**Hand-over after the visit to the sorter builder**

The customer is a small firm that builds wafer sorters for university and pilot-line clean rooms. It needs a pair of tilt-and-swivel cassette stages, one left and one right, with the connection box and power supply that run them. It takes 40 sets a year, and its technicians service machines with hand tools.

**What each stage does**
- It takes a 25-slot SEMI E1 cassette of 100 mm wafers, 143 mm long, loaded by hand with the wafers on edge. Full payload: 1 kg.
- Before the move, all flats must lie at the bottom, level within 2 degrees, in 20 seconds.
- It then raises the cassette 90 degrees, so that the wafers lie flat, and turns it 45 degrees toward the sorting arm: to the right on one stage, to the left on the other. Time allowed: 4 seconds.
- The 45 degrees must be adjustable on the sorter to within 1 degree.

**Surroundings**
- Clean room. No rubbing part may stand over the wafers in either end position.
- Room for each stage through its whole movement: 460 mm front to back, 230 mm wide, 400 mm above the deck.
- The deck has four M6 threads on a rectangle 64 mm wide and 131 mm deep. A round 5 mm pin stands 17 mm behind one front thread, and a relieved one 12 mm ahead of the diagonally opposite rear thread. The left-hand pattern is mirrored.
- Mains is 115 V. The set runs on 24 V and may take 240 W.
- The sorter commands it over RS-232, and offers a two-pole stop contact and a two-pole door switch. Either must take away all motion power, whatever the software does, and a raised cassette must stay where it is.

**Mass and cost**
- The complete set weighs no more than 15 kg.
- Works cost: about 9,000 dollars a set.

---

**What the tilt has to lift**

The raising axis sets the size of the drive. I put it 102 mm behind the face that the cassette's end rests on, and 70 mm above the base plate. The middle of a 143 mm cassette then hangs 102 + 71.5 = 173.5 mm ahead of the axis: 1 kg × 9.81 × 0.1735 = 1.7 N m. I estimate the moving metal at 2.7 kg, about 105 mm out, which adds 2.8 N m. The axis must lift 4.5 N m. At 30 degrees a second the 90 degrees take 3 seconds, which leaves one for starting and stopping.

**Two turns from one motor**

The plain layout has a servo for each turn. Four servos of one size at their 3.8 A limit draw 15.2 A, and 240 W at 24 V is 10 A. A smaller second pair would suit the supply, but would still bring gearboxes, brakes and moving power cables, against the cost aim.

A single skewed hinge also reaches both end positions, with one turn of 98.4 degrees. But its angle is bored into the metal, and the customer wants to adjust the 45 degrees on the sorter.

I choose a wrist. The servo tilts a block. A spindle in that block carries the cradle, and a link from the fixed bracket to a crank on the spindle turns it on the way up. The link is 60.9 mm between balls. With the balls where I place them, that length fits both end positions: 0 degrees of swivel at 0 of tilt, and 45 at 90. The link rod has a right-hand and a left-hand M5 thread. A quarter turn changes its length by 2 × 0.8 / 4 = 0.4 mm, about 0.5 degrees at the crank. Both end positions shift together by about that much.

**Fitting the drive under the axis**

Gearbox, brake and servo are 54 + 20 + 72 = 146 mm long. In line with the tilt shaft they would stick out from the bracket's outer face at 80 mm to 226 mm, and the swung carrier reaches 107 mm the other way. That makes 333 mm, where 230 is allowed. So the drive lies below the shaft and points inward. A 21-tooth pinion drives a sector of a 63-tooth wheel, module 1, at 42 mm centres.

The sector also supplies ratio. The 25:1 gearbox alone gives 0.22 × 25 = 5.5 N m continuously before losses, too close to 4.5. With the sector's 3:1 the axis has 0.22 × 75 × 0.75 = 12.4 N m continuously, and I limit the peak to 24. The gearbox then delivers about 8 N m of its rated 18. The 0.35 N m brake sits ahead of all 75:1, where gravity asks only 4.5 / 75 = 0.06 N m.

**Shaft, keys and bearings**

The 12 mm tilt shaft is 42CrMo4 and runs in two 6001 bearings 50 mm apart. A keyseat leaves 9.5 mm; a plain round of that size sees 143 MPa in torsion at 24 N m, tripled at worst by the notch, against about 500 in shear yield. The key in the aluminium tilt block carries 24 / 0.006 = 4,000 N on 21 × 1.5 mm of flank, or 127 MPa. The sector's shorter key sees 167 MPa, in steel. Pinion and sector are C45; their teeth need induction hardening, which isn't in the model yet.

The swivel spindle is hollow and runs in two flanged 12 × 28 × 8 bearings. A locknut clamps the inner rings, and a wave spring under the rear flange takes up the tolerance of the stack.

**Bringing 25 flats down together**

The arm could align each wafer as it picks it, but 25 wafers at even 2 seconds each take 50. Turning all of them at once in the cassette fits the 20 seconds.

A 14 mm urethane-sleeved roller runs under the cassette from 10 to 145 mm off the face; the slots lie from 14.5 to 129. At 60 rpm its surface moves 44 mm/s, so a wafer turns once in about 7 seconds. A round edge rides on the roller. A flat drops onto an 8 mm acetal stop bar, whose top stands 0.25 mm higher and which two equal gears turn the other way. The flat comes to rest between the two. A 4 mm guard rod flanks the roller on its other side, 1 mm lower.

A flat gearmotor and a toothed belt drive the roller from inside the platform box, below the wafers once the cradle is upright.

**Holding the cassette**

Its walls stand on two rails, outside acetal locators, and its H-bar rests against a plate on the face. One leaf spring at the far end presses it home with an estimated 1.4 N against the 0.4 N of the presence switch. The switch plunger sinks below the face, so the cassette stands on metal.

**Making 40 pairs**

Castings would need patterns for both hands, so I use none. Bracket, block, crank and carrier are 6061, milled or cut from plate. In steel the two brackets alone would add about 5 kg (2 × 1.3 kg × 1.9) and break the mass limit. Covers, cradle floor and connection box are laser-cut 5052. Only five pieces are handed: base plate, drive housing, side plate, rear cover and crank. The rest serve both stages.

Milling sets some shapes. The gearbox pilot and inner tilt bearing are bored in one set-up, because they fix the gear centres, with the outer bearing that the side plate's dowels place. Where two pieces are drilled apart, the second dowel enters a slot that points at the first. Base plate and drive housing are reamed screwed together.

Servos, brakes, gearboxes, gearmotors, bearings, rod ends, belt, small gears, connectors and supply are bought.

**Power and cables**

The stop contact and door switch lie in series ahead of both the motor rail and the auxiliary rail. Opening either takes torque from the servos, closes the brakes and stops the rollers. The inlet, stop, door and auxiliary connectors are of four different sizes, so none of these four kinds of plug fits another kind's socket.

One 3 mm cable serves the carrier. It bends in a free loop between post and tilt block, then passes through the spindle's 6 mm bore, where it only twists.

**Assembly and service**

The housing goes on the base plate, then the drive, tilt shaft and sector, the finished wrist and the link. The side plate closes the bracket. Posts with stops and sensors follow, then the platform. The cradle is built on its face plate and fixed by five screws driven along it while its far end is open; the end plate and floor go on last. For service the end plate comes off again with a 2.5 mm hex key, together with the strip that holds the far bearings of roller and stop bar.

**Check against the brief**

- Cassette and 1 kg: met; 12.4 N m continuous against 4.5.
- 90 and 45 degrees, both hands: met by the link's geometry.
- 4 seconds: met by calculation; 90 / 30 + 0.5 = 3.5 with half-second ramps.
- Adjustment within 1 degree: met at the sorting arm; 0.5 degrees a quarter turn. The cradle tips by as much in the loading position.
- Flats within 2 degrees in 20 seconds: to be tested. I estimate 1.2 degrees in 16 seconds. Two quarter turns of trim can make it 2.2, a miss; the fixed ball must become adjustable too.
- Room: met. The cradle's farthest corner swings 285 mm from the axis, so the height is 5 + 70 + 285 = 360 mm of 400. Length is about 285 + 120 = 405 of 460 and width 107 + 93 = 200 of 230.
- Deck pattern: met; 64 × 131 mm, pins at 17 and 12.
- 240 W: met; 2 × (3.8 + 0.2 + 0.1) = 8.2 A, or 197 W.
- RS-232 and 115 V: met by the bought servo and supply.
- Stop, door and holding: met by the wiring and the brake, if each contact can break 2 × 3.8 = 7.6 A DC. The customer must confirm that, or the box needs a relay.
- No rubbing part over the wafers: met by position. The inner rings of the upper roller and stop bar bearings turn at least 1 mm outside the wafers' outline. Particle counts are to be tested, since the tilt gears run open on a film of grease.
- 15 kg: met on an estimate of 12.5.
- 9,000 dollars: not costed. One servo a stage, shared pieces and no tooling serve it. The set must be priced before release.

Weak spots that remain:
- If the swivel is blocked near upright, the peak torque puts 24 / 0.0158 = 1,520 N into the link. I expect the crank's set screws to slip first; the swivel must then be reset. That isn't shown: screws, studs and link must be worked out first.
- The encoder is incremental, so each stage homes after a power cut, and after every opening of the door.
- Fingers fit between platform and bracket; the sorter's door is their only guard. This stays open: the gap needs a cover unless the customer shows that the door blocks every reach.
- A base plate and its housing stay a pair for life.

design.py (build123d, millimetres) builds the pieces and their assembly, and ends with product, the parts list, where each made piece names the folder of its shop programs. Its other words: bodies: what moves as one, the first standing still; joins: how the copies of a body hold; joints: a tree, each at 0 in the pose drawn; stops: copies that meet at the end of a range; loops: pins that close a linkage; couples: gears, screws, belts and cables; cables: drawn only; order: each copy with the way it comes from, and how far; show: about six seconds of the product at work; stands: false if it is held, hung or bolted down; mounted: what a wall, door or bench holds; part_of: the larger machine; limbs: a latch, tab or flap that bends as part of its piece; yearly: how many are made in a year; spec: the ratings, loads, sizes and flows of such a product; drives: what moves each axis; tools: tool points with their payload; tolerances: datums, sizes and fits that matter, by piece. Part 1 of 3:

FILE: design.py
"""Left and right tilt-and-swivel cassette stages of a 100 mm wafer sorter, with connection box and supply.

One servo raises each carrier by 90 degrees; a ball link from the bracket turns it 45 degrees on the way.
Stage axes: X across, Y from the platform's face back into the bracket, Z up from the bracket's foot.
Sizes are those of the right stage, whose bracket lies at +X. Bracket plates are drawn in (Y, Z), carrier plates in (X, Z).
"""

from functools import cache
from math import acos, asin, atan2, cos, degrees, pi, radians, sin, tan

from build123d import *


LEFT, RIGHT = -1, 1
HANDS = {LEFT: "left", RIGHT: "right"}
X, Y, Z = Vector(1, 0, 0), Vector(0, 1, 0), Vector(0, 0, 1)
UP, DOWN = (Align.CENTER, Align.CENTER, Align.MIN), (Align.CENTER, Align.CENTER, Align.MAX)

# Screws and fits
PITCH = {2.5: 0.45, 3: 0.5, 4: 0.7, 5: 0.8}
CLEAR = {2.5: 2.9, 3: 3.4, 4: 4.5, 5: 5.5, 6: 6.6}
SUNK_HEAD = 2.24
LEAD_IN, SMALL_LEAD_IN = 0.4, 0.3
SHAFT_PLAY = 0.01
SHAFT_D, BEARING_D, BEARING_W = 12, 28, 8  # 6001 bearings on both main axes
KEY_W, KEYSEAT, KEYWAY_TO, KEY_ANGLE = 4, 2.5, 7.8, 150  # DIN 6885 keys
DOWEL_D, DOWEL_L = 4, 12
PIN_D, PIN_DEPTH = 3, 5  # the cradle's dowels
SLOT_TRAVEL, SLOT_PLAY = 1, 0.03  # along and across the slot that takes the second dowel of a pair
DEPTH_PLAY = 0.5  # under the tip of a dowel or pilot

# Axes and link
TILT_RANGE, SWIVEL_RANGE = 90, 45
TILT_AT = TILT_Y, TILT_Z = 102, 70
SWIVEL_Z = 97
FIXED_BALL, CRANK_BALL = Vector(59, 75, 80), Vector(31, 78, 134)
LINK_L = (CRANK_BALL - FIXED_BALL).length
BALL_D, STUD_H, ROD_END_L, ROD_END_THREAD = 11, 11, 18, 10.5
STUD_PILOT_D, STUD_PILOT_L, STUD_THREAD = 8, 4, 7.5  # each stud stands in a recess and is bolted from the far side
LINK_ROD_D, LINK_ROD_L, LINK_THREAD = 6, 42, 14  # M5 right-hand and left-hand: a quarter turn trims the swivel by 0.5 degrees
LINK_RELIEF, LINK_FLATS = (3.8, 2), (5, 8)

# Bracket
SIDE_X, SIDE_T = 70, 10
FOOT_Y, FOOT_H, TOWER_Y, TOWER_H, NOSE_R = (31, 180), 35, (40, 152), 87, 10
STEP_R = 6.5  # inside corners of the steps
SIDE_SCREWS = [(y, z) for y in (56, 139) for z in (44, 81)]
SIDE_DOWELS = [(42, 22), (160, 22)]
HOUSING_X, WALL_T, FRONT_BLOCK_Y = 46, 6, 66
CHEEK_X, CHEEK_Y, CHEEK_H, CHEEK_R = (18.5, 30), (84, 141), 53, 17
INNER_BEARING_X = 20
WAVE_T = 1  # fitted height of the wave spring
BASE_X, BASE_T = -50, 5
HOUSING_SCREWS = [(58, 52), (58, 168), (30, 90), (30, 135)]
BASE_DOWELS = [(58, 40), (58, 156)]  # reamed through plate and housing screwed together, which then stay a pair
MOUNT_HOLES = [(x, y) for x in (-40, 24) for y in (39, 170)]  # M6 to the sorter's deck
DECK_PINS, DECK_PIN_D = [(-40, 56), (24, 158)], 5  # H7 for the deck's two locating pins
GROMMET_AT, GROMMET_D = (38, 40), 7
POST_X, POST_YS, POST_W, POST_T, POST_H = -7, (45, 147), 50, 10, 62
POST_FEET, STOP_X, SENSOR_X, SENSOR_EARS = (-17, 17), 12, -18, (-9.5, 9.5)
SENSOR_BEAM = 8.5  # above the sensor's foot
SHEET_T = BEND_R = 1.5
COVER_X, COVER_Z = -32, 42
GUSSET = [(43, 143), (70, 112)]
COVER_TOP_SCREW, SPARE_TOP_HOLE = (75, 117), (75, 91)
COVER_SCREW_Z, COVER_SCREW_XS = 48, (POST_X, 58)

# Tilt drive; the spur teeth run on a film of PFPE cleanroom grease
MODULE, PINION_TEETH, WHEEL_TEETH, SECTOR_TEETH, BACKLASH = 1, 21, 63, 19, 0.06
GEARBOX_RATIO = 25
MESH_ANGLE = -75
GEAR_CENTRES = MODULE * (PINION_TEETH + WHEEL_TEETH) / 2
MOTOR_AT = MOTOR_Y, MOTOR_Z = TILT_Y + GEAR_CENTRES * cos(radians(MESH_ANGLE)), TILT_Z + GEAR_CENTRES * sin(radians(MESH_ANGLE))
SPACER_T, SECTOR_T, SECTOR_HUB_R = 2.5, 9, 11
SECTOR_X = SIDE_X - SPACER_T - SECTOR_T
SECTOR_BOSS_D, SECTOR_BOSS_L = 21, 12
PINION_KEY_W, PINION_KEYWAY_TO = 3, 6.4  # DIN 6885 on the gearbox's 10 mm shaft
PINION_X, PINION_HUB_D, PINION_HUB_L, PINION_W = 49, 18, 9, 10
GEARBOX_D, GEARBOX_L, GEARBOX_PILOT, GEARBOX_PCD, GEARBOX_SHAFT = 40, 54, 26, 34, 10
NEMA_W, NEMA_HOLES, NEMA_PILOT, NEMA_SHAFT = 57.2, 47.14, 38.1, 6.35  # NEMA 23 face
BRAKE_L, SERVO_L, SERVO_FLANGE, SERVO_CAP = 20, 72, 5, 14
SERVO_PORT_AT, SERVO_PORT_GAP, PLUG_L, PLUG_W = 43, 22, 39, 14
COLLAR_D, SHOULDER_D = 15, 16
BLOCK_KEY_L, SECTOR_KEY_L = 25, 20  # 127 and 167 MPa on their flanks at the peak torque

# Wrist
BLOCK_W, BLOCK_Y, BLOCK_Z, BLOCK_BOSS_R = 35, (40.5, 91.5), (79.5, 118), 10.5
STOP_ZS = (BLOCK_Z[0], TILT_Z + TILT_Y - BLOCK_Y[1])  # under the block at home, under its back when upright
FORK_Y, FORK_Z = (53.5, 79.5), 82
BEARING_FLANGE = 1.5
REAR_FLANGE_Y = BLOCK_Y[1] + WAVE_T  # the rear swivel bearing floats, on a wave spring under its flange
FLAG_T, FLAG_SCREWS, FLAG_HOLE_D, WASHER_T = 1, [(76, 76), (86, 75)], 4.6, 0.5  # wide holes let the flag be trimmed
FLAG_DIP = 0.5  # past the beam at each stop: a sensor answers within 0.6 degrees of it
SPINDLE_FLANGE_D, SPINDLE_FLANGE_T, SPINDLE_PCD, SPINDLE_BORE = 34, 5, 24, 6
SPINDLE_SPIGOT, SPINDLE_SHOULDER, SPINDLE_L, SPINDLE_THREAD, SPINDLE_RELIEF = 3, 7, 67, 5, (10.5, 2)
FLAT_DEPTH, FLAT_L = 1, 18
CRANK_T, CRANK_W, CRANK_TOP, CRANK_SCREW_GAP = 22, 25, 145, 10
CRANK_Y = (BLOCK_Y[0] + REAR_FLANGE_Y - CRANK_T) / 2
SPINDLE_SPACER_T = CRANK_Y - BLOCK_Y[0] + BEARING_FLANGE - BEARING_W
CARRIER_CABLE_D, BUSH_FLANGE = 3, 1
WRIST_CLIP_X, WRIST_CLIP_Z, WRIST_CLIP_LIFT = 14.5, 85, 12

# Platform
BOX_W, BOX_H, BOX_T, FACE_T = 108, 172, 25, 6
BOX_FLOOR, CAVITY_W, CAVITY_Z = 2, 88, (19, 157)
BRIGHT_W, BRIGHT_Z, BRIGHT_T = 90, (4, 184), 7
BOX_SCREWS = [(x, z) for x in (-33, 33) for z in (30, 147)]
BOX_DOWELS = [(-36, 11), (36, 165)]
FACE_SCREWS = [(0, 164), (-49, 66), (49, 66), (-25, 13), (25, 13)]
HBAR_W, HBAR_Z, HBAR_T = 84, (127, 145), 3
HBAR_SCREWS = [(x, 137) for x in (-33, 0, 33)]
LOCATORS, LOCATOR_D, LOCATOR_H, LOCATOR_RECESS = [(-37, 57), (37, 57)], 11, 11, 4
SWITCH_AT, SWITCH_THREAD, PLUNGER_D, PLUNGER_H = (0, 97), 10, 6, 10
PLUNGER_TRAVEL = PLUNGER_H + 0.5  # it sinks below the face, so the cassette never stands on it
PLUNGER_COLLAR = (-5, -3)
BOX_CLIP, CLIP_REACH, CLIP_H = (-29, 126), 7, 7

# Cradle
CASSETTE_L = 143  # SEMI E1, 25 slots; its walls stand on the rails and pass outside the locators
CRADLE_L, CRADLE_W = 160, 106
RAIL_Z, RAIL_WEB, RAIL_HEAD, NOTCH_L, NOTCH_Z = (7, 44), 10, (16, 12), 15, 18
RAIL_SCREW_ZS = (23, 39)
RAIL_PIN_Z = sum(RAIL_SCREW_ZS) / 2
RAIL_SCREW_X = (CRADLE_W - RAIL_WEB) / 2
RAIL_SCREWS = [(side * RAIL_SCREW_X, z) for side in (-1, 1) for z in RAIL_SCREW_ZS]
RAIL_PINS = [(side * RAIL_SCREW_X, RAIL_PIN_Z) for side in (-1, 1)]
FLOOR_T, FLOOR_SCREW_GAP = 2, 100
END_H, END_T = 68, 6
STRIP_W, STRIP_Z, STRIP_SCREWS = 58, (45, 64), [(-23, 59), (23, 59)]
STRIP_PINS = [(x, 50) for x, _ in STRIP_SCREWS]
TAG_X, TAG_Z, TAG_T, TAG_SCREWS = (-2, 43), (23, 45), 3, [(3, 32), (38, 40)]
CORNER_KNOB = (38, 15)

# A leaf spring on the end plate leads the cassette in and holds it against the face with 1.4 N, three times the switch's force
LEAF_T, LEAF_R, LEAF_BENDS, LEAF_TAIL, LEAF_PRELOAD = 0.25, 1.5, (132, 100), 3, 2
LEAF_X, LEAF_ROOT_Z = (43.5, BOX_W / 2), 66
LEAF_SWING = 18  # degrees, while the cassette's H-bar passes over its plate
LEAF_FOOT_X, LEAF_FOOT_Z = (31, LEAF_X[1]), (RAIL_Z[1] + 0.1, 63)
LEAF_REACH = CRADLE_L - CASSETTE_L + LEAF_PRELOAD
LEAF_LEG = (LEAF_REACH - 2 * (LEAF_R + LEAF_T)) / sin(radians(LEAF_BENDS[0]))

# Flat finder. A round edge rides on the roller. A flat lands on the stop bar, which turns the other way, and comes to rest between them.
ROLLER_AT, ROLLER_D, ROLLER_FROM, ROLLER_L = (-3.5, 54), 14, 10, 135  # slots 1 to 25 lie 14.5 to 129 from the face
CORE_D, JOURNAL_D, SMALL_BEARING_D, SMALL_BEARING_W = 8, 6, 13, 5  # 686 bearings
SLEEVE_GRIP, KNURL_L, ROLLER_END_PLAY = 0.2, 10, 0.3  # each sleeve grips on a knurl at its far end
BAR_GRIP, BAR_BEARING_GRIP = 0.02, 0.005  # the stop bar's tube slides on warm; its near bearing has a k5 seat
BAR_CORE_D, BAR_JOURNAL_D, BAR_BEARING_D, BAR_BEARING_W = 6, 4, 9, 4  # 684 bearings
STRIP_SEAT_D, STRIP_BAR_SEAT_D = SMALL_BEARING_D - 0.01, BAR_BEARING_D - 0.01  # M7
BAR_MODULE, BAR_TEETH, BAR_GEAR_W, BAR_HUB_D, BAR_HUB_L = 0.5, 24, 3, 9, 5  # two equal gears
BAR_TOP = ROLLER_AT[1] + ROLLER_D / 2 + 0.25
STOP_BAR_D, STOP_BAR_GAP, GUARD_D, BAR_SEAT = 8, 0.5, 4, 4
BAR_CENTRES, BAR_Z = BAR_MODULE * BAR_TEETH, BAR_TOP - STOP_BAR_D / 2
BAR_ANGLE = degrees(asin((BAR_Z - ROLLER_AT[1]) / BAR_CENTRES))
STOP_BAR_AT, GUARD_AT = (ROLLER_AT[0] + BAR_CENTRES * cos(radians(BAR_ANGLE)), BAR_Z), (-14, BAR_TOP - 1.25 - GUARD_D / 2)
RING_ROOM, BAR_RING_ROOM, RING_ROOM_DEPTH = 10.5, 7, 1  # clear of the bearings' inner rings

# Roller drive: MXL belt on two equal pulleys
BELT_PITCH, BELT_TEETH, PULLEY_TEETH, BELT_W, BELT_T = 2.032, 50, 20, 3.2, 0.7
PULLEY_D, PULLEY_W, PULLEY_GAP = 12.4, 5.2, 0.4
BELT_CENTRES = BELT_PITCH * (BELT_TEETH - PULLEY_TEETH) / 2
GEARMOTOR_AT = (ROLLER_AT[0] + BELT_CENTRES, ROLLER_AT[1])
GEARMOTOR_SHAFT, GEARMOTOR_EARS, SHAFT_FLAT = 4, (-10, 10), 0.5
BRIDGE_X, BRIDGE_Z, BRIDGE_W, BRIDGE_T, BRIDGE_SCREW_XS = (-14, 42), 70, 12, 6, (-7, 6)

# Boards
BOARD_T, BOARD_LIFT = 1.6, 4
ROLLER_BOARD, ROLLER_BOARD_Z, ROLLER_BOARD_HOLES = (60, 26), 123, [(-25, -7), (25, -7)]
STAGE_BOARD, STAGE_BOARD_AT, STAGE_BOARD_HOLES = (80, 26), (2, 66), [(x, y) for x in (-35, 27) for y in (-8, 8)]
# reference: piece, x, y, turn
ROLLER_HEADERS = {"J1": ("Flat connector 4", 12, 8, 0), "J2": ("Flat connector 2", -16, 8, 0), "J3": ("Flat connector 2", 0, -8, 180)}
STAGE_HEADERS = {"J1": ("Connector 4", 36, 0, 90), "J2": ("Connector 8", -14, -8, 0), "J3": ("Connector 3", 12, -8, 0),
                 "J4": ("Connector 3", 12, 8, 0), "J5": ("Connector 2", -20, 8, 0), "J6": ("Connector 4", -5, 8, 0)}
HEADER_H, FLAT_HEADER_L, FLAT_HEADER_H = 8, 9, 5

# Connection box
HUB_W, HUB_D, HUB_EAR = 126, 95, (9, 40)
HUB_STANDOFF, HUB_SPACER = 10, 6
HUB_BOARD = (120, 88)
HUB_BOARD_TOP = HUB_STANDOFF + BOARD_T
HUB_H = HUB_BOARD_TOP + HUB_SPACER + SHEET_T
HUB_SCREWS = [(x, y) for x in (-51, 51) for y in (-39, 39)]
HUB_ROWS = [16 - 14.5 * k for k in range(4)]
LIVE_ROWS, SPARE_ROWS = HUB_ROWS[:2], HUB_ROWS[2:]
INLET_X, SERIAL_X, AUX_X, POWER_X = -53, -33, -10, 8
HOST_PORTS, HOST_IO_PORT, INTERLOCK_PORT = [(-31, 31), (36, 1.5)], (19, 31), (30, -28)
BLANK_SCREW_XS = (-55, 19)
DSUB = {9: (30.8, 25, 16.9), 25: (53, 47, 38.9)}  # IEC 60807-3: flange, screw centres, shell
ROUND_SOCKET_D, HOOD_T = 12, 13.5  # slim hoods stand side by side in the rows
# Each job has a header of its own, so that no plug enters another's: body, columns and rows of pins, pitch
HUB_HEADERS = {"Inlet header": ((7, 10.5), (1, 2), 5), "Stop header": ((7, 12), (1, 3), 3.5),
               "Door header": ((10, 10), (2, 2), 4.2), "Box header": ((7, 7), (2, 2), 3)}

# Supply
SUPPLY_W, SUPPLY_H = 48, 107
SUPPLY_L = 190
SUPPLY_FOOT_T, SUPPLY_TOE = 3, 30
SUPPLY_SCREWS = [(x, y) for x in (-13, 13) for y in (25, 165)]
TERMINAL_DEPTH, LUG_T = 8, 0.8
CORD_D, CORD_CLAMP = 6, (20, -26)
MAINS_TERMINALS, OUTPUT_TERMINALS = [(-16, 18 + 9 * k) for k in range(3)], [(16, 24 + 9 * k) for k in range(2)]
MAINS_COVER_H, MAINS_COVER_SCREWS = 14, [(-16, 9), (-16, 45)]
SPARE_TERMINALS = [(-10, 56 + 13 * k) for k in range(4)]

STAGE = {LEFT: Pos(-135, 168, 116.83) * Rot(0, 0, 42.5) * Rot(0, -7, 0) * Rot(5.5, 0, 0),
         RIGHT: Pos(48, 322, 182.6) * Rot(0, 0, 212.5) * Rot(0, -3.5, 0) * Rot(-90, 0, 0)}
HUB = Pos(0, -7, 0)
SUPPLY = Pos(-164, 117, 0) * Rot(0, 0, -4)
# Plugs on free cable ends: where the cable enters, and which way the plug points
LOOSE_PLUGS = {"Harness plug": [((-226, 190, 68), (1, 0.4, -0.4)), ((-36, 349, 74), (0, 0, -1))],
               "Serial plug": [((-48, 232, HOOD_T / 2), (-1, 1, 0)), ((94, 108, 32), (-0.5, -1, -0.2))],
               "Power plug": [((-45, 205, 6), (-1, 0.5, 0)), ((150, 325, 6), (-1, 0.6, 0))],
               "Supply plug": [((-80, 132, 4), (1, -0.2, 0))],
               "Auxiliary plug": [((-38, 190, 4), (-1, 0.3, 0)), ((128, 300, 4), (-0.3, 1, 0))],
               "Mains plug": [((-48, 88, 28), (1, -0.1, -0.1))]}


# ---------------------------------------------------------------- features

def mouths(points, out=Z):
    """Places for holes whose mouths lie at the points and open toward `out`."""
    return Locations(*[Plane(origin=point, z_dir=out) for point in points])


def level(spots, z):
    return [(x, y, z) for x, y in spots]


def polar(radius, angle, centre=(0, 0)):
    return centre[0] + radius * cos(radians(angle)), centre[1] + radius * sin(radians(angle))


def bolt_circle(diameter, centre=(0, 0)):
    return [polar(diameter / 2, 45 + 90 * k, centre) for k in range(4)]


def span(xs, ys, radius=0, mode=Mode.ADD):
    """A rectangle between two x and two y."""
    with Locations((sum(xs) / 2, sum(ys) / 2)):
        size = abs(xs[1] - xs[0]), abs(ys[1] - ys[0])
        return RectangleRounded(*size, radius, mode=mode) if radius else Rectangle(*size, mode=mode)


def across(width):
    return -width / 2, width / 2


def corners(sketch, *spots):
    return [sketch.vertices().sort_by_distance((*spot, 0))[0] for spot in spots]


def disc(diameter, z0, z1, mode=Mode.ADD):
    with Locations((0, 0, z0)):
        Cylinder(diameter / 2, z1 - z0, align=UP, mode=mode)


def block(xs, ys, zs, mode=Mode.ADD):
    with Locations((sum(xs) / 2, sum(ys) / 2, sum(zs) / 2)):
        Box(xs[1] - xs[0], ys[1] - ys[0], zs[1] - zs[0], mode=mode)


def drill(diameter, depth):
    Cylinder(diameter / 2, depth, align=DOWN, mode=Mode.SUBTRACT)


def tap(size, depth):
    """A blind thread; the tap drill goes three pitches deeper."""
    drill(size, depth)
    drill(size - PITCH[size], depth + 3 * PITCH[size])


def dowel_hole(diameter, dowel_depth):
    """A blind reamed hole; its pilot goes deeper."""
    drill(diameter, dowel_depth + DEPTH_PLAY)
    drill(diameter - 0.2, dowel_depth + 3 * DEPTH_PLAY)


def dowel_slot(pair, diameter, z0, z1):
    """The second dowel of a pair only stops turning: its slot points at the first."""
    (x0, y0), (x1, y1) = pair
    with BuildSketch(Plane.XY.offset(z0)) as slot:
        with Locations((x1, y1)):
            SlotCenterToCenter(SLOT_TRAVEL, diameter + SLOT_PLAY, rotation=degrees(atan2(y1 - y0, x1 - x0)))
    extrude(slot.sketch, z1 - z0, mode=Mode.SUBTRACT)


def sink(hole, top):
    Cone(hole / 2, top / 2, (top - hole) / 2, align=DOWN, mode=Mode.SUBTRACT)


def countersink(size, depth):
    drill(CLEAR[size], depth)
    sink(CLEAR[size], SUNK_HEAD * size)


def seat(diameter, depth, lead_in=LEAD_IN):
    drill(diameter, depth)
    sink(diameter, diameter + 2 * lead_in)


def turned(*profile):
    """Revolves (diameter, z) points about Z."""
    with BuildSketch(Plane.XZ) as half:
        Polygon(*[(d / 2, z) for d, z in profile], align=None)
    revolve(half.sketch, Axis.Z)


def hexagon(flats, z0, z1, mode=Mode.ADD):
    with BuildSketch(Plane.XY.offset(z0)) as section:
        RegularPolygon(flats / 2, 6, major_radius=False)
    extrude(section.sketch, z1 - z0, mode=mode)


def d_shaft(diameter, z0, z1, mode=Mode.ADD):
    """A round with one flat toward +X."""
    with BuildSketch(Plane.XY.offset(z0)) as section:
        Circle(diameter / 2)
        span((diameter / 2 - SHAFT_FLAT, diameter), across(diameter), mode=Mode.SUBTRACT)
    extrude(section.sketch, z1 - z0, mode=mode)


def keyway(angle, reach=KEYWAY_TO, width=KEY_W):
    with BuildSketch() as slot:
        Rectangle(reach, width, rotation=angle, align=(Align.MIN, Align.CENTER))
    return slot.sketch


def gear_outline(teeth, module=MODULE):
    """Involute teeth of 20 degrees, one of them on +X."""
    pitch_r = module * teeth / 2
    base_r, root_r, tip_r = pitch_r * cos(radians(20)), pitch_r - 1.25 * module, pitch_r + module
    start_r = max(base_r, root_r)

    def half_angle(radius):
        roll = acos(min(1, base_r / radius))
        return degrees((pi * module / 2 - BACKLASH) / (2 * pitch_r) + tan(radians(20)) - radians(20) - tan(roll) + roll)

    radii = [start_r + (tip_r - start_r) * k / 4 for k in range(5)]
    with BuildSketch() as outline:
        with BuildLine():
            for middle in (360 * k / teeth for k in range(teeth)):
                for side in (-1, 1):
                    Spline(*[polar(r, middle + side * half_angle(r)) for r in radii])
                    if root_r < base_r:
                        Line(*[polar(r, middle + side * half_angle(base_r)) for r in (root_r, base_r)])
                CenterArc((0, 0), tip_r, middle - half_angle(tip_r), 2 * half_angle(tip_r))
                CenterArc((0, 0), root_r, middle + half_angle(start_r), 360 / teeth - 2 * half_angle(start_r))
        make_face()
    return outline.sketch


# ---------------------------------------------------------------- bracket

def bracket_outline():
    (toe, heel), (front, back) = FOOT_Y, TOWER_Y
    with BuildSketch() as outline:
        Polygon((toe, 0), (heel, 0), (heel, FOOT_H), (back, FOOT_H), (back, TOWER_H), (front, TOWER_H), (front, FOOT_H), (toe, FOOT_H), align=None)
        fillet(corners(outline, (front, TOWER_H)), NOSE_R)
        fillet(corners(outline, (back, TOWER_H)), BEND_R + 0.5)
        fillet(corners(outline, (front, FOOT_H), (back, FOOT_H)), STEP_R)
    return outline.sketch


@cache
def make_side_plate_right():
    with BuildPart() as plate:
        extrude(bracket_outline(), SIDE_T)
        with mouths(level(SIDE_SCREWS, SIDE_T)):
            drill(CLEAR[4], SIDE_T)
            drill(8, 4)
        with mouths([(*TILT_AT, 0)], -Z):  # outer tilt bearing and its wave spring
            seat(BEARING_D, BEARING_W + WAVE_T)
        with mouths(level(SIDE_DOWELS[:1], 0), -Z):
            dowel_hole(DOWEL_D, DOWEL_L / 2)
        dowel_slot(SIDE_DOWELS, DOWEL_D, 0, DOWEL_L / 2 + DEPTH_PLAY)
        with mouths([(FIXED_BALL.Y, FIXED_BALL.Z, 0)], -Z):
            seat(STUD_PILOT_D, STUD_PILOT_L + DEPTH_PLAY, SMALL_LEAD_IN)
        with mouths([(FIXED_BALL.Y, FIXED_BALL.Z, SIDE_T)]):
            countersink(5, SIDE_T)
        with mouths([(COVER_TOP_SCREW[1], TOWER_H, COVER_TOP_SCREW[0] - SIDE_X)], Y):
            tap(3, 5.5)
        with mouths([(SPARE_TOP_HOLE[1], TOWER_H, SPARE_TOP_HOLE[0] - SIDE_X)], Y):
            tap(3, 4)
    return plate.part


def make_side_plate_left():
    return mirror(make_side_plate_right(), Plane.XY)


@cache
def make_drive_housing_right():
    sector_room = MODULE * (WHEEL_TEETH / 2 + 1) + 1.5
    with BuildPart() as housing:
        with BuildSketch(Plane.XY.offset(HOUSING_X)):
            add(bracket_outline())
            span((FRONT_BLOCK_Y, TILT_Y + 30), (CHEEK_H, TOWER_H + 20), STEP_R, mode=Mode.SUBTRACT)
        extrude(amount=SIDE_X - HOUSING_X)
        with BuildSketch(Plane.XY.offset(HOUSING_X + WALL_T)):  # room for the gears
            span((FRONT_BLOCK_Y, TILT_Y + 30), (7, TOWER_H + 20), STEP_R)
            with Locations(TILT_AT):
                Circle(sector_room)
        extrude(amount=SIDE_X, mode=Mode.SUBTRACT)
        with BuildSketch(Plane.XY.offset(CHEEK_X[0])):  # sleeve round the gearbox
            span(CHEEK_Y, (0, CHEEK_H))
        extrude(amount=HOUSING_X - CHEEK_X[0])
        with BuildSketch(Plane.XY.offset(CHEEK_X[0])) as cheek:  # inner cheek
            Polygon((CHEEK_Y[0], 0), (CHEEK_Y[1], 0), (CHEEK_Y[1], CHEEK_H), (TILT_Y + CHEEK_R + 1, CHEEK_H),
                    (TILT_Y + CHEEK_R + 1, TOWER_H), (CHEEK_Y[0], TOWER_H), align=None)
            fillet(cheek.vertices().group_by(Axis.Y)[-1], CHEEK_R)
            fillet(corners(cheek, (TILT_Y + CHEEK_R + 1, CHEEK_H)), 7)
        extrude(amount=CHEEK_X[1] - CHEEK_X[0])
        with mouths([(*TILT_AT, CHEEK_X[1])]):
            seat(BEARING_D, CHEEK_X[1] - INNER_BEARING_X)
            drill(BEARING_D - 4, CHEEK_X[1] - CHEEK_X[0])
        with mouths([(*MOTOR_AT, CHEEK_X[0])], -Z):
            seat(GEARBOX_D + 1, HOUSING_X - CHEEK_X[0])
        with mouths([(*MOTOR_AT, HOUSING_X + WALL_T)]):
            drill(GEARBOX_PILOT, WALL_T)
        with mouths(level(bolt_circle(GEARBOX_PCD, MOTOR_AT), HOUSING_X + WALL_T)):
            drill(CLEAR[4], WALL_T)
        with mouths(level(SIDE_SCREWS, SIDE_X)):
            tap(4, 12)
        with mouths(level(SIDE_DOWELS, SIDE_X)):
            drill(DOWEL_D, DOWEL_L / 2)
            drill(DOWEL_D - 0.2, DOWEL_L / 2 + 1.5)
        with mouths([(y, 0, x) for x, y in HOUSING_SCREWS], -Y):
            tap(4, 9)
        with mouths([(y, 0, x) for x, y in BASE_DOWELS], -Y):
            dowel_hole(DOWEL_D, DOWEL_L - BASE_T)
        with mouths([(TOWER_Y[1], COVER_SCREW_Z, COVER_SCREW_XS[1])], X):
            tap(3, 6)
    return housing.part


def make_drive_housing_left():
    return mirror(make_drive_housing_right(), Plane.XY)


POST_SCREWS = [(POST_X + x, y) for y in POST_YS for x in POST_FEET]
STAGE_BOARD_SCREWS = [(STAGE_BOARD_AT[0] + x, STAGE_BOARD_AT[1] + y) for x, y in STAGE_BOARD_HOLES]


@cache
def make_base_plate_right():
    with BuildPart() as plate:
        with BuildSketch():
            span((BASE_X, SIDE_X), FOOT_Y, 2)
            with Locations(GROMMET_AT):  # the pigtail slips in from the edge, with its plugs on
                Circle(GROMMET_D / 2, mode=Mode.SUBTRACT)
                Rectangle(4.5, 20, align=(Align.CENTER, Align.MAX), mode=Mode.SUBTRACT)
        extrude(amount=BASE_T)
        with mouths(level(HOUSING_SCREWS + POST_SCREWS, 0), -Z):
            countersink(4, BASE_T)
        for spots, diameter in ((MOUNT_HOLES, CLEAR[6]), (DECK_PINS, DECK_PIN_D), (BASE_DOWELS, DOWEL_D), (STAGE_BOARD_SCREWS, 3)):
            with mouths(level(spots, BASE_T)):
                drill(diameter, BASE_T)
    return plate.part


def make_base_plate_left():
    return mirror(make_base_plate_right(), Plane.YZ)


@cache
def make_rear_cover_right():
    outer_x, back = SIDE_X + SIDE_T, TOWER_Y[1]
    bend_y, bend_z = back - BEND_R, TOWER_H - BEND_R
    with BuildPart() as cover:
        block((COVER_X, outer_x), (back, back + SHEET_T), (COVER_Z, bend_z))
        with BuildSketch(Plane.YZ.offset(GUSSET[0][0])):
            with Locations((bend_y, bend_z)):
                Circle(BEND_R + SHEET_T)
                Circle(BEND_R, mode=Mode.SUBTRACT)
                Rectangle(5, 5, align=Align.MIN, mode=Mode.INTERSECT)
        extrude(amount=outer_x - GUSSET[0][0])
        with BuildSketch(Plane.XY.offset(TOWER_H)):
            Polygon((outer_x, bend_y), (GUSSET[0][0], bend_y), *GUSSET, (outer_x, GUSSET[1][1]), align=None)
        extrude(amount=SHEET_T)
        with mouths([(*COVER_TOP_SCREW, TOWER_H + SHEET_T)]):
            drill(CLEAR[3] + 0.4, SHEET_T)
        with mouths([(x, back + SHEET_T, COVER_SCREW_Z) for x in COVER_SCREW_XS], Y):
            drill(CLEAR[3], SHEET_T)
    return cover.part


def make_rear_cover_left():
    return mirror(make_rear_cover_right(), Plane.YZ)


def make_stop_post():  # carries a stop screw and an end sensor
    with BuildPart() as post:
        with BuildSketch():
            span(across(POST_W), (0, POST_H))
            span(across(POST_W - 20), (16, 40), 6, mode=Mode.SUBTRACT)
        extrude(amount=POST_T / 2, both=True)
        with mouths([(x, 0, 0) for x in POST_FEET], -Y):
            tap(4, 9)
        with mouths([(STOP_X - POST_X, POST_H, 0)], Y):
            tap(5, 15)
        with mouths([(SENSOR_X - POST_X + x, POST_H, 0) for x in SENSOR_EARS], Y):
            tap(3, 6.5)
        with mouths([(0, COVER_SCREW_Z, POST_T / 2)]):
            drill(3, POST_T)
    return post.part


# ---------------------------------------------------------------- tilt and swivel

SHAFT_X = (0.5 - BLOCK_W / 2, SIDE_X + BEARING_W - 0.5)
KEYSEATS = [(2.5, BLOCK_KEY_L), (SECTOR_X + (SECTOR_T - SECTOR_BOSS_L) / 2, SECTOR_KEY_L)]


def make_tilt_shaft():
    (near, far), d, collar = SHAFT_X, SHAFT_D - SHAFT_PLAY, INNER_BEARING_X + BEARING_W
    shoulder = SECTOR_X - SECTOR_BOSS_L
    with BuildPart() as shaft:
        turned((0, near), (d - 1, near), (d, near + 0.5), (d, collar), (COLLAR_D, collar), (COLLAR_D, shoulder),
               (d, shoulder), (d, far - 0.5), (d - 1, far), (0, far))
        with BuildSketch(Plane.YZ.offset(SHAFT_D / 2 - KEYSEAT)):
            for middle, length in KEYSEATS:
                with Locations((0, middle)):
                    SlotOverall(length, KEY_W, rotation=90)
        extrude(amount=KEY_W, mode=Mode.SUBTRACT)
        with mouths([(0, 0, near)], -Z):
            tap(4, 8)
    return shaft.part


def make_shaft_spacer():
    return make_ring(SHAFT_D + 0.1, SHOULDER_D, SPACER_T)


def make_spindle_spacer():
    return make_ring(SHAFT_D + 0.1, SHOULDER_D, SPINDLE_SPACER_T)


def sector_blank():
    half, tip_r = 180 * SECTOR_TEETH / WHEEL_TEETH, MODULE * (WHEEL_TEETH / 2 + 1)
    with BuildPart() as blank:
        with BuildSketch():
            with BuildLine():
                CenterArc((0, 0), tip_r, -half, 2 * half)
                CenterArc((0, 0), SECTOR_HUB_R, 120, 120)
                for side in (-1, 1):
                    Polyline(polar(tip_r, side * half), polar(tip_r - 4, side * half), polar(SECTOR_HUB_R, side * 120))
            make_face()
        extrude(amount=SECTOR_T)
        disc(SECTOR_BOSS_D, -SECTOR_BOSS_L, 0)
        for z, out in ((SECTOR_T, Z), (-SECTOR_BOSS_L, -Z)):
            with mouths([(0, 0, z)], out):
                seat(SHAFT_D, SECTOR_T + SECTOR_BOSS_L)
    return blank.part


def make_sector_gear():
    with BuildPart() as sector:
        add(sector_blank())
        extrude(gear_outline(WHEEL_TEETH), SECTOR_BOSS_L, both=True, mode=Mode.INTERSECT)
        extrude(keyway(180), SECTOR_BOSS_L, both=True, mode=Mode.SUBTRACT)
    return sector.part


def pinion_blank(rim=None):
    with BuildPart() as blank:
        with BuildSketch(Plane.XY.offset(PINION_HUB_L)):
            add(rim) if rim else Circle(MODULE * (PINION_TEETH / 2 + 1))
        extrude(amount=PINION_W)
        disc(PINION_HUB_D, 0, PINION_HUB_L)
        with mouths([(0, 0, 0)], -Z):
            seat(GEARBOX_SHAFT, PINION_HUB_L + PINION_W)
    return blank.part


def make_pinion():
    with BuildPart() as pinion:
        add(pinion_blank(gear_outline(PINION_TEETH)))
        extrude(keyway(180, PINION_KEYWAY_TO, PINION_KEY_W), PINION_HUB_L + PINION_W, mode=Mode.SUBTRACT)
        with mouths([(PINION_HUB_D / 2, 0, PINION_HUB_L / 2)], X):
            drill(4, PINION_HUB_D / 2)
    return pinion.part


def make_tilt_block():
    (front, back), (under, top) = BLOCK_Y, BLOCK_Z
    boss_top, boss_foot = polar(BLOCK_BOSS_R, 90, TILT_AT), polar(BLOCK_BOSS_R, -113, TILT_AT)
    with BuildPart() as fork:
        with BuildSketch():
            with BuildLine():
                Polyline(boss_top, (back, boss_top[1]), (back, top), (front, top), (front, under), (front + 9.5, under), boss_foot)
                CenterArc(TILT_AT, BLOCK_BOSS_R, -113, 203)
            make_face()
            span(FORK_Y, (FORK_Z, top + 10), 4.5, mode=Mode.SUBTRACT)
        extrude(amount=BLOCK_W / 2, both=True)
        for side in (-1, 1):
            with mouths([(*TILT_AT, side * BLOCK_W / 2)], Z * side):
                seat(SHAFT_D, BLOCK_W)
            with mouths(level(FLAG_SCREWS, side * BLOCK_W / 2), Z * side):
                tap(3, 7)
        extrude(Pos(*TILT_AT) * keyway(KEY_ANGLE), BLOCK_W, both=True, mode=Mode.SUBTRACT)
        for y, out in ((front, -X), (back, X)):
            with mouths([(y, SWIVEL_Z, 0)], out):
                seat(BEARING_D, back - front)
        with mouths([(back, WRIST_CLIP_Z, side * WRIST_CLIP_X) for side in (-1, 1)], X):  # for the cable clip of either hand
            tap(3, 7.5)
    return fork.part


def make_flag():  # one finger for each end sensor
    home = POST_H + SENSOR_BEAM - FLAG_DIP
    upright = TILT_Y + TILT_Z - home
    with BuildPart() as flag:
        with BuildSketch() as outline:
            Polygon((42, home), (48, home), (48, 75), (64, 75), (70, 69), (92, 69), (92, 112), (upright, 112), (upright, 118),
                    (84, 118), (84, 82), (42, 82), align=None)
            fillet(outline.vertices(), 1)
            with Locations(*FLAG_SCREWS):
                Circle(FLAG_HOLE_D / 2, mode=Mode.SUBTRACT)
        extrude(amount=FLAG_T)
    return flag.part


SPINDLE_Y = BOX_T + BRIGHT_T
SPINDLE_FLAT_Z = SPINDLE_Y - CRANK_Y - CRANK_T / 2


def make_spindle():  # hollow for the carrier's cable, M12 x 1 at its end
    d, (relief_d, relief_w), thread = SHAFT_D - SHAFT_PLAY, SPINDLE_RELIEF, SPINDLE_THREAD - SPINDLE_L
    with BuildPart() as spindle:
        turned((SPINDLE_BORE, -SPINDLE_L), (SHAFT_D - 1.4, -SPINDLE_L), (SHAFT_D, 0.7 - SPINDLE_L), (SHAFT_D, thread), (relief_d, thread),
               (relief_d, thread + relief_w), (d, thread + relief_w), (d, -SPINDLE_SHOULDER), (SHOULDER_D, -SPINDLE_SHOULDER), (SHOULDER_D, -SPINDLE_FLANGE_T),
               (SPINDLE_FLANGE_D, -SPINDLE_FLANGE_T), (SPINDLE_FLANGE_D, 0), (d - 0.02, 0), (d - 0.02, SPINDLE_SPIGOT - 0.5),
               (d - 1.02, SPINDLE_SPIGOT), (SPINDLE_BORE, SPINDLE_SPIGOT))
        block((SHAFT_D / 2 - FLAT_DEPTH, SHAFT_D), across(SHAFT_D), (SPINDLE_FLAT_Z - FLAT_L / 2, SPINDLE_FLAT_Z + FLAT_L / 2), Mode.SUBTRACT)
        with mouths(level(bolt_circle(SPINDLE_PCD), 0)):
            drill(4, SPINDLE_FLANGE_T)
    return spindle.part


@cache
def make_crank_right():
    ball, lug_t, half = (CRANK_BALL.X, CRANK_BALL.Z - SWIVEL_Z), CRANK_BALL.Y - STUD_H - CRANK_Y, CRANK_W / 2
    top = CRANK_TOP - SWIVEL_Z
    with BuildPart() as crank:
        with BuildSketch() as outline:
            Polygon((-half, 0), (half, 0), (half, 14), (ball[0] + 7, ball[1] - 5), (ball[0] + 7, top), (-half, top), align=None)
            fillet(corners(outline, (half, 14), (ball[0] + 7, ball[1] - 5), (ball[0] + 7, top)), 7)
            Circle(half)
        extrude(amount=-CRANK_T)
        block((half, 50), (0, 60), (-CRANK_T, -lug_t), Mode.SUBTRACT)
        for z, out in ((0, Z), (-CRANK_T, -Z)):
            with mouths([(0, 0, z)], out):
                seat(SHAFT_D, CRANK_T)
        with mouths([(*ball, 0)]):
            countersink(5, lug_t)
        with mouths([(*ball, -lug_t)], -Z):
            seat(STUD_PILOT_D, STUD_PILOT_L + DEPTH_PLAY, SMALL_LEAD_IN)
        with mouths([(half, 0, z - CRANK_T / 2) for z in across(CRANK_SCREW_GAP)], X):  # set screws on the spindle's flat
            drill(6, half)
    return crank.part


def make_crank_left():
    return mirror(make_crank_right(), Plane.YZ)


def make_link_rod():
    """Its thread is left-hand at +Z."""
    (relief_d, relief_w), (flats, flat_l), end = LINK_RELIEF, LINK_FLATS, LINK_ROD_L / 2
    neck = end - LINK_THREAD
    with BuildPart() as rod:
        turned((0, 0), (LINK_ROD_D, 0), (LINK_ROD_D, neck), (relief_d, neck), (relief_d, neck + relief_w), (5, neck + relief_w),
               (5, end - 0.5), (4, end), (0, end))
        mirror(about=Plane.XY)
        with GridLocations(flats + 2, 0, 2, 1):
            Box(2, LINK_ROD_D, flat_l, mode=Mode.SUBTRACT)
    return rod.part


# ---------------------------------------------------------------- platform

def make_bright_plate():
    with BuildPart() as plate:
        with BuildSketch():
            span(across(BRIGHT_W), BRIGHT_Z, 3)
        extrude(amount=BRIGHT_T)
        with mouths([(0, SWIVEL_Z, 0)], -Z):
            seat(SHAFT_D, BRIGHT_T)
        with mouths(level(bolt_circle(SPINDLE_PCD, (0, SWIVEL_Z)), BRIGHT_T)):
            countersink(4, BRIGHT_T)
        with mouths(level(BOX_SCREWS, BRIGHT_T)):
            drill(4, BRIGHT_T)
        with mouths(level(BOX_DOWELS, BRIGHT_T)):
            drill(DOWEL_D, BRIGHT_T)
        with mouths([(*BOX_CLIP, BRIGHT_T)]):
            drill(3, BRIGHT_T)
    return plate.part


def make_platform_box():
    depth = BOX_T - FACE_T
    with BuildPart() as box:
        with BuildSketch():
            span(across(BOX_W), (0, BOX_H), 2)
        extrude(amount=depth)
        with BuildSketch(Plane.XY.offset(BOX_FLOOR)):
            span(across(CAVITY_W), CAVITY_Z, 7)
        extrude(amount=depth, mode=Mode.SUBTRACT)
        with mouths([(0, SWIVEL_Z, BOX_FLOOR)]):  # cable way
            drill(22, BOX_FLOOR)
        with mouths(level(BOX_SCREWS, BOX_FLOOR)):
            drill(CLEAR[4], BOX_FLOOR)
        with mouths([(*BOX_CLIP, BOX_FLOOR)]):
            drill(CLEAR[3], BOX_FLOOR)
        with mouths(level(FACE_SCREWS, depth)):
            tap(3, 8)
        with mouths(level(RAIL_PINS[:1], depth)):
            dowel_hole(PIN_D, PIN_DEPTH)
        dowel_slot(RAIL_PINS, PIN_D, depth - PIN_DEPTH - DEPTH_PLAY, depth)
        with mouths(level(BOX_DOWELS[:1], 0), -Z):
            dowel_hole(DOWEL_D, DOWEL_L / 2)
        dowel_slot(BOX_DOWELS, DOWEL_D, 0, DOWEL_L / 2 + DEPTH_PLAY)
    return box.part


ROLLER_BOARD_SCREWS = [(x, ROLLER_BOARD_Z + y) for x, y in ROLLER_BOARD_HOLES]
BRIDGE_SCREWS = [(x, BRIDGE_Z) for x in BRIDGE_SCREW_XS]
GEARMOTOR_SCREWS = [(GEARMOTOR_AT[0] + x, BRIDGE_Z) for x in GEARMOTOR_EARS]


def make_face_plate():
    with BuildPart() as plate:
        with BuildSketch():
            span(across(BOX_W), (0, BOX_H), 2)
        extrude(amount=-FACE_T)
        with mouths(level(FACE_SCREWS + ROLLER_BOARD_SCREWS, 0)):
            countersink(3, FACE_T)
        with mouths(level(RAIL_SCREWS, -FACE_T), -Z):
            countersink(4, FACE_T)
        with mouths(level(HBAR_SCREWS + LOCATORS + BRIDGE_SCREWS, 0)):
            drill(3, FACE_T)
        with mouths(level(RAIL_PINS, 0)):
            drill(PIN_D, FACE_T)
        with mouths([(*SWITCH_AT, 0)]):
            drill(SWITCH_THREAD, FACE_T)
        with mouths([(*ROLLER_AT, 0)]):
            seat(SMALL_BEARING_D, SMALL_BEARING_W)
            drill(RING_ROOM, FACE_T)
        with mouths([(*STOP_BAR_AT, 0)]):
            seat(BAR_BEARING_D, BAR_BEARING_W, SMALL_LEAD_IN)
            drill(BAR_RING_ROOM, FACE_T)
        with mouths([(*GUARD_AT, 0)]):
            drill(GUARD_D + 0.1, BAR_SEAT)
    return plate.part


def make_h_bar_plate():  # the cassette's H-bar rests against its lower edge
    with BuildPart() as plate:
        with BuildSketch():
            span(across(HBAR_W), HBAR_Z, 1.5)
        extrude(amount=HBAR_T)
        with mouths(level(HBAR_SCREWS, HBAR_T)):
            countersink(3, HBAR_T)
    return plate.part


def make_locator():
    with BuildPart() as locator:
        turned((0, 0), (LOCATOR_D, 0), (LOCATOR_D, LOCATOR_H - 1), (LOCATOR_D - 2, LOCATOR_H), (0, LOCATOR_H))
        with mouths([(0, 0, LOCATOR_H)]):
            drill(CLEAR[3], LOCATOR_H)
            drill(6, LOCATOR_RECESS)
    return locator.part


def make_motor_bridge():  # its slots tension the belt
    with BuildPart() as bridge:
        with BuildSketch():
            span(BRIDGE_X, across(BRIDGE_W), 2)
            with Locations(*[(x, 0) for x in BRIDGE_SCREW_XS]):
                SlotCenterToCenter(3, CLEAR[3] + 0.2, mode=Mode.SUBTRACT)
        extrude(amount=BRIDGE_T)
        with mouths([(x, 0, BRIDGE_T) for x, _ in GEARMOTOR_SCREWS]):
            drill(2.5, BRIDGE_T)
    return bridge.part


# ---------------------------------------------------------------- cradle

def make_rail():
    (under, top), (head_w, head_h), end = RAIL_Z, RAIL_HEAD, CRADLE_L / 2
    with BuildPart() as rail:
        with BuildSketch() as web:
            span((-end, end), (NOTCH_Z, top))
            span((NOTCH_L - end, end - NOTCH_L), (under, top))
            fillet(corners(web, (NOTCH_L - end, NOTCH_Z), (end - NOTCH_L, NOTCH_Z)), 3.5)
        extrude(amount=RAIL_WEB)
        block((-end, end), (top - head_h, top), (0, head_w))
        for side in (-1, 1):
            with mouths([(side * end, z, RAIL_WEB / 2) for z in RAIL_SCREW_ZS], X * side):
                tap(4, 12)
            with mouths([(side * end, RAIL_PIN_Z, RAIL_WEB / 2)], X * side):
                dowel_hole(PIN_D, PIN_DEPTH)
        with mouths([(x, under, RAIL_WEB / 2) for x in across(FLOOR_SCREW_GAP)], -Y):
            tap(3, 8)
    return rail.part


FLOOR_SCREWS = [(x, y) for x in across(2 * RAIL_SCREW_X) for y in across(FLOOR_SCREW_GAP)]


def make_cradle_floor():
    with BuildPart() as floor:
        with BuildSketch():
            RectangleRounded(CRADLE_W, CRADLE_L - 2 * NOTCH_L, 1.5)
            with Locations(*FLOOR_SCREWS):
                Circle(CLEAR[3] / 2, mode=Mode.SUBTRACT)
        extrude(amount=FLOOR_T)
    return floor.part


def make_end_plate():
    with BuildPart() as plate:
        with BuildSketch():
            span(across(BOX_W), (0, END_H), 2)
        extrude(amount=END_T)
        with mouths(level(RAIL_SCREWS, END_T)):
            countersink(4, END_T)
        with mouths(level(LOCATORS + STRIP_SCREWS + TAG_SCREWS, END_T)):
            drill(3, END_T)
        with mouths(level(RAIL_PINS + STRIP_PINS, END_T)):
            drill(PIN_D, END_T)
        with mouths(level([CORNER_KNOB, STOP_BAR_AT], END_T)):
            drill(4, END_T)
        for spot, diameter in ((ROLLER_AT, RING_ROOM), (STOP_BAR_AT, BAR_RING_ROOM)):
            with mouths([(*spot, 0)], -Z):
                drill(diameter, RING_ROOM_DEPTH)
    return plate.part


def make_bearing_strip():
    with BuildPart() as strip:
        with BuildSketch():
            span(across(STRIP_W), STRIP_Z, 2)
        extrude(amount=SMALL_BEARING_W)
        with mouths([(*ROLLER_AT, SMALL_BEARING_W)]):
            seat(STRIP_SEAT_D, SMALL_BEARING_W)
        with mouths([(*STOP_BAR_AT, SMALL_BEARING_W)]):
            seat(STRIP_BAR_SEAT_D, SMALL_BEARING_W, SMALL_LEAD_IN)
        for spots, diameter in (([GUARD_AT], GUARD_D + 0.1), (STRIP_SCREWS, CLEAR[3]), (STRIP_PINS[:1], PIN_D)):
            with mouths(level(spots, SMALL_BEARING_W)):
                drill(diameter, SMALL_BEARING_W)
        dowel_slot(STRIP_PINS, PIN_D, 0, SMALL_BEARING_W)
    return strip.part


def make_tag_plate():
    with BuildPart() as plate:
        with BuildSketch():
            span(TAG_X, TAG_Z, 1.5)
        extrude(amount=TAG_T)
        with mouths(level(TAG_SCREWS, TAG_T)):
            countersink(3, TAG_T)
    return plate.part


def leaf_foot():
    with BuildSketch() as foot:
        span(LEAF_FOOT_X, LEAF_FOOT_Z)
        fillet(foot.vertices().group_by(Axis.X)[0], 2)
        with Locations(LOCATORS[1]):
            Circle(CLEAR[3] / 2, mode=Mode.SUBTRACT)
    return foot.sketch


def make_cassette_spring():  # clamped under a locator, its foot on the rail
    """Drawn free; the end plate's inner face is z = 0."""
    (over, knee), middle_r = LEAF_BENDS, LEAF_R + LEAF_T / 2
    with BuildPart() as leaf:
        with BuildSketch(Plane.YZ.offset(LEAF_X[0])):
            with BuildLine():
                root = Line((LEAF_FOOT_Z[1], -LEAF_T / 2), (LEAF_ROOT_Z, -LEAF_T / 2))
                top = JernArc(root @ 1, root % 1, middle_r, -over)
                ramp = PolarLine(top @ 1, LEAF_LEG, -over)
                nose = JernArc(ramp @ 1, ramp % 1, middle_r, -knee)
                PolarLine(nose @ 1, LEAF_TAIL, -over - knee)
            trace(line_width=LEAF_T)
        extrude(amount=LEAF_X[1] - LEAF_X[0], dir=X)
        extrude(leaf_foot(), -LEAF_T)
    return leaf.part


PULLEY_Z = -FACE_T - PULLEY_GAP - PULLEY_W
GEAR_Z = PULLEY_Z - PULLEY_GAP
GEAR_HUB_Z = (GEAR_Z - BAR_GEAR_W - BAR_HUB_L, GEAR_Z - BAR_GEAR_W)
CORE_END = CRADLE_L - ROLLER_END_PLAY


def gear_flat():
    block((BAR_JOURNAL_D / 2 - SHAFT_FLAT, BAR_JOURNAL_D), across(BAR_JOURNAL_D), GEAR_HUB_Z, Mode.SUBTRACT)


def make_roller_core():
    d, tip_d, shoulder = JOURNAL_D - SHAFT_PLAY, BAR_JOURNAL_D - SHAFT_PLAY, CORE_END - SMALL_BEARING_W
    with BuildPart() as core:
        turned((0, GEAR_HUB_Z[0]), (tip_d - 0.6, GEAR_HUB_Z[0]), (tip_d, GEAR_HUB_Z[0] + 0.3), (tip_d, GEAR_Z), (d - 0.8, GEAR_Z), (d, GEAR_Z + LEAD_IN), (d, 0),
               (CORE_D - 0.6, 0), (CORE_D, 0.3), (CORE_D, shoulder - 0.3), (CORE_D - 0.6, shoulder), (d, shoulder), (d, CORE_END - LEAD_IN),
               (d - 0.8, CORE_END), (0, CORE_END))
        block((JOURNAL_D / 2 - SHAFT_FLAT, JOURNAL_D), across(JOURNAL_D), (GEAR_Z, PULLEY_Z + PULLEY_W), Mode.SUBTRACT)
        gear_flat()
    return core.part


def make_roller_sleeve():  # urethane tube of 85 Shore A, which grips the wafers' edges
    return make_ring(CORE_D - SLEEVE_GRIP, ROLLER_D, ROLLER_L)


def make_stop_bar_core():  # sags 0.01 under 25 wafers
    d, seat_d, shoulder = BAR_JOURNAL_D - SHAFT_PLAY, BAR_JOURNAL_D + BAR_BEARING_GRIP, CORE_END - BAR_BEARING_W
    with BuildPart() as core:
        turned((0, GEAR_HUB_Z[0]), (d - 0.6, GEAR_HUB_Z[0]), (d, GEAR_HUB_Z[0] + 0.3), (d, -BAR_BEARING_W - 0.5), (seat_d, -BAR_BEARING_W),
               (seat_d, 0), (BAR_CORE_D - 0.6, 0), (BAR_CORE_D, 0.3), (BAR_CORE_D, shoulder - 0.3), (BAR_CORE_D - 0.6, shoulder),
               (d, shoulder), (d, CORE_END - 0.3), (d - 0.6, CORE_END), (0, CORE_END))
        gear_flat()
    return core.part

STOP_BAR_L = CRADLE_L - SMALL_BEARING_W - 2 * STOP_BAR_GAP


def make_stop_bar():
    return make_ring(BAR_CORE_D - BAR_GRIP, STOP_BAR_D, STOP_BAR_L)


def make_guard_rod():
    with BuildPart() as rod:
        disc(GUARD_D, -BAR_SEAT, CORE_END)
        chamfer(rod.edges().filter_by(GeomType.CIRCLE), LEAD_IN)
    return rod.part


# ---------------------------------------------------------------- boards, connection box, supply foot

def bare_board(size, holes):
    with BuildPart() as board:
        with BuildSketch():
            Rectangle(*size)
            with Locations(*holes):
                Circle(1.6, mode=Mode.SUBTRACT)
        extrude(amount=BOARD_T)
    return board.part


def make_roller_board():
    return bare_board(ROLLER_BOARD, ROLLER_BOARD_HOLES)


def make_stage_board():
    return bare_board(STAGE_BOARD, STAGE_BOARD_HOLES)


def make_connection_board():
    return bare_board(HUB_BOARD, HUB_SCREWS)


STAGE_PORTS = [(SERIAL_X, y) for y in LIVE_ROWS]
POWER_PORTS = [(POWER_X, y) for y in LIVE_ROWS]
HEADER_PORTS = {"Inlet header": [(INLET_X, LIVE_ROWS[0])], "Stop header": [(INLET_X, LIVE_ROWS[1])],
                "Door header": [INTERLOCK_PORT], "Box header": [(AUX_X, y) for y in LIVE_ROWS]}
DSUB_PORTS = [(spot, 9) for spot in STAGE_PORTS + HOST_PORTS] + [(HOST_IO_PORT, 25)]
JACK_POSTS = [(x + dx, y) for (x, y), ways in DSUB_PORTS for dx in across(DSUB[ways][1])]
BLANK_SCREWS = [(x, y) for y in SPARE_ROWS for x in BLANK_SCREW_XS]
LID_FLAT = HUB_W - 2 * (BEND_R + SHEET_T), HUB_D - 2 * (BEND_R + SHEET_T)
LID_WALL = HUB_H - 2 * SHEET_T - BEND_R
LID_EARS = BEND_R - 0.2, BEND_R + SHEET_T - 0.2  # side walls and long walls reach on to close the corners


def d_shell(width, height):
    with BuildSketch() as shell:
        Trapezoid(width, height, 80, rotation=180)
        fillet(shell.vertices(), 2.5)
    return shell.sketch


def lid_top():
    with BuildSketch() as top:
        Rectangle(*LID_FLAT)
        for spot, ways in DSUB_PORTS:
            with Locations(spot):
                add(d_shell(DSUB[ways][2] + 2, 9.5), mode=Mode.SUBTRACT)
        with Locations(*[(SERIAL_X, y) for y in SPARE_ROWS]):
            RectangleRounded(30, 9, 1, mode=Mode.SUBTRACT)
        for piece, spots in {**HEADER_PORTS, "Box header": [(AUX_X, y) for y in HUB_ROWS]}.items():
            with Locations(*spots):
                Rectangle(*[size + 0.8 for size in HUB_HEADERS[piece][0]], mode=Mode.SUBTRACT)
        with Locations(*[(POWER_X, y) for y in HUB_ROWS]):
            Circle(ROUND_SOCKET_D / 2 + 0.3, mode=Mode.SUBTRACT)
        with Locations(*HUB_SCREWS, *JACK_POSTS, *BLANK_SCREWS):
            Circle(CLEAR[3] / 2, mode=Mode.SUBTRACT)
    return top.sketch


def make_box_lid():
    """Its inner face is z = 0."""
    with BuildPart() as lid:
        extrude(lid_top(), SHEET_T)
        for way, (reach, length), ear in zip((X, Y), (LID_FLAT, LID_FLAT[::-1]), LID_EARS):
            for out in (way, -way):
                section = Plane(origin=out * reach / 2 - Z * BEND_R, x_dir=out, z_dir=out.cross(Z))
                with BuildSketch(section):
                    Circle(BEND_R + SHEET_T)
                    Circle(BEND_R, mode=Mode.SUBTRACT)
                    Rectangle(5, 5, align=Align.MIN, mode=Mode.INTERSECT)
                extrude(amount=length / 2, both=True)
                with BuildSketch(section):
                    span((BEND_R, BEND_R + SHEET_T), (-LID_WALL, 0))
                extrude(amount=length / 2 + ear, both=True)
    return lid.part


def make_box_base():
    ear_l, ear_w = HUB_EAR
    with BuildPart() as base:
        with BuildSketch() as outline:
            Rectangle(HUB_W, HUB_D)
            Rectangle(HUB_W + 2 * ear_l, ear_w)
            fillet(outline.vertices(), 2)
            with GridLocations(HUB_W + ear_l, ear_w - 14, 2, 2):
                Circle(CLEAR[3] / 2, mode=Mode.SUBTRACT)
            with Locations(*HUB_SCREWS):
                Circle(2.1, mode=Mode.SUBTRACT)
        extrude(amount=SHEET_T)
    return base.part


def make_blanking_strip():
    with BuildPart() as strip:
        with BuildSketch():
            span((BLANK_SCREW_XS[0] - 4.5, BLANK_SCREW_XS[1] + 4.5), across(13.5), 1.5)
            with Locations(*[(x, 0) for x in BLANK_SCREW_XS]):
                Circle(CLEAR[3] / 2, mode=Mode.SUBTRACT)
        extrude(amount=SHEET_T)
    return strip.part


def make_supply_foot():
    with BuildPart() as foot:
        with BuildSketch():
            span(across(SUPPLY_W + 2), (-SUPPLY_TOE, SUPPLY_L + 14), 2)
            with Locations(*[(x, y) for x in across(SUPPLY_W - 28) for y in (6 - SUPPLY_TOE, SUPPLY_L + 7)]):
                Circle(CLEAR[4] / 2, mode=Mode.SUBTRACT)
        extrude(amount=SUPPLY_FOOT_T)
        with mouths(level(SUPPLY_SCREWS, 0), -Z):
            countersink(3, SUPPLY_FOOT_T)
        with mouths([(*CORD_CLAMP, SUPPLY_FOOT_T)]):
            drill(3, SUPPLY_FOOT_T)
    return foot.part


# ---------------------------------------------------------------- standard parts

@cache
def make_cap_screw(size, length):
    head, key = {2.5: (4.5, 2), 3: (5.5, 2.5), 4: (7, 3)}[size]
    with BuildPart() as screw:
        turned((0, -length), (0.77 * size, -length), (size, 0.12 * size - length), (size, 0), (head, 0), (head, 0.9 * size), (0.9 * head, size), (0, size))
        hexagon(key, 0.45 * size, size, Mode.SUBTRACT)
    return screw.part


@cache
def make_button_screw(size, length):
    head, height, key = 1.9 * size, 0.55 * size, {3: 2, 4: 2.5}[size]
    with BuildPart() as screw:
        with BuildSketch(Plane.XZ):
            with BuildLine():
                side = Polyline((0.2 * head, height), (0, height), (0, -length), (0.385 * size, -length), (size / 2, 0.12 * size - length),
                                (size / 2, 0), (head / 2, 0), (head / 2, 0.15 * height))
                RadiusArc(side @ 0, side @ 1, 0.65 * head)
            make_face()
        revolve(axis=Axis.Z)
        hexagon(key, 0.35 * height, height, Mode.SUBTRACT)
    return screw.part


@cache
def make_sunk_screw(size, length):
    with BuildPart() as screw:
        turned((0, -length), (0.8 * size, -length), (size, 0.1 * size - length), (size, (1 - SUNK_HEAD) * size / 2), (SUNK_HEAD * size, 0), (0, 0))
        hexagon({3: 2, 4: 2.5, 5: 3}[size], -0.44 * size, 0, Mode.SUBTRACT)
    return screw.part


def make_set_screw(size, length):
    with BuildPart() as screw:
        turned((0, -length), (0.77 * size, -length), (size, 0.12 * size - length), (size, 0), (0, 0))
        hexagon(size / 2, -0.4 * length, 0, Mode.SUBTRACT)
    return screw.part


STOP_HEAD = 3.5


def make_stop_screw():
    with BuildPart() as screw:
        turned((0, -25), (3.8, -25), (5, -24.4), (5, 0), (0, 0))
        hexagon(8, 0, STOP_HEAD)
    return screw.part


def make_nut(size, flats, height):
    with BuildPart() as nut:
        hexagon(flats, 0, height)
        disc(size, 0, height, Mode.SUBTRACT)
    return nut.part


def make_insert_nut():
    with BuildPart() as nut:
        add(make_nut(3, 5.5, 2.4))
        turned((3, 2.4), (5.2, 2.4), (4.4, 4), (3, 4))
    return nut.part


def make_ring(bore, outside, height):
    with BuildPart() as ring:
        disc(outside, 0, height)
        disc(bore, 0, height, Mode.SUBTRACT)
    return ring.part


def make_inner_ring(bore, outside, width):
    with BuildPart() as ring:
        turned((bore + 0.6, 0), (outside, 0), (outside, width), (bore + 0.6, width), (bore, width - 0.3), (bore, 0.3))
    return ring.part
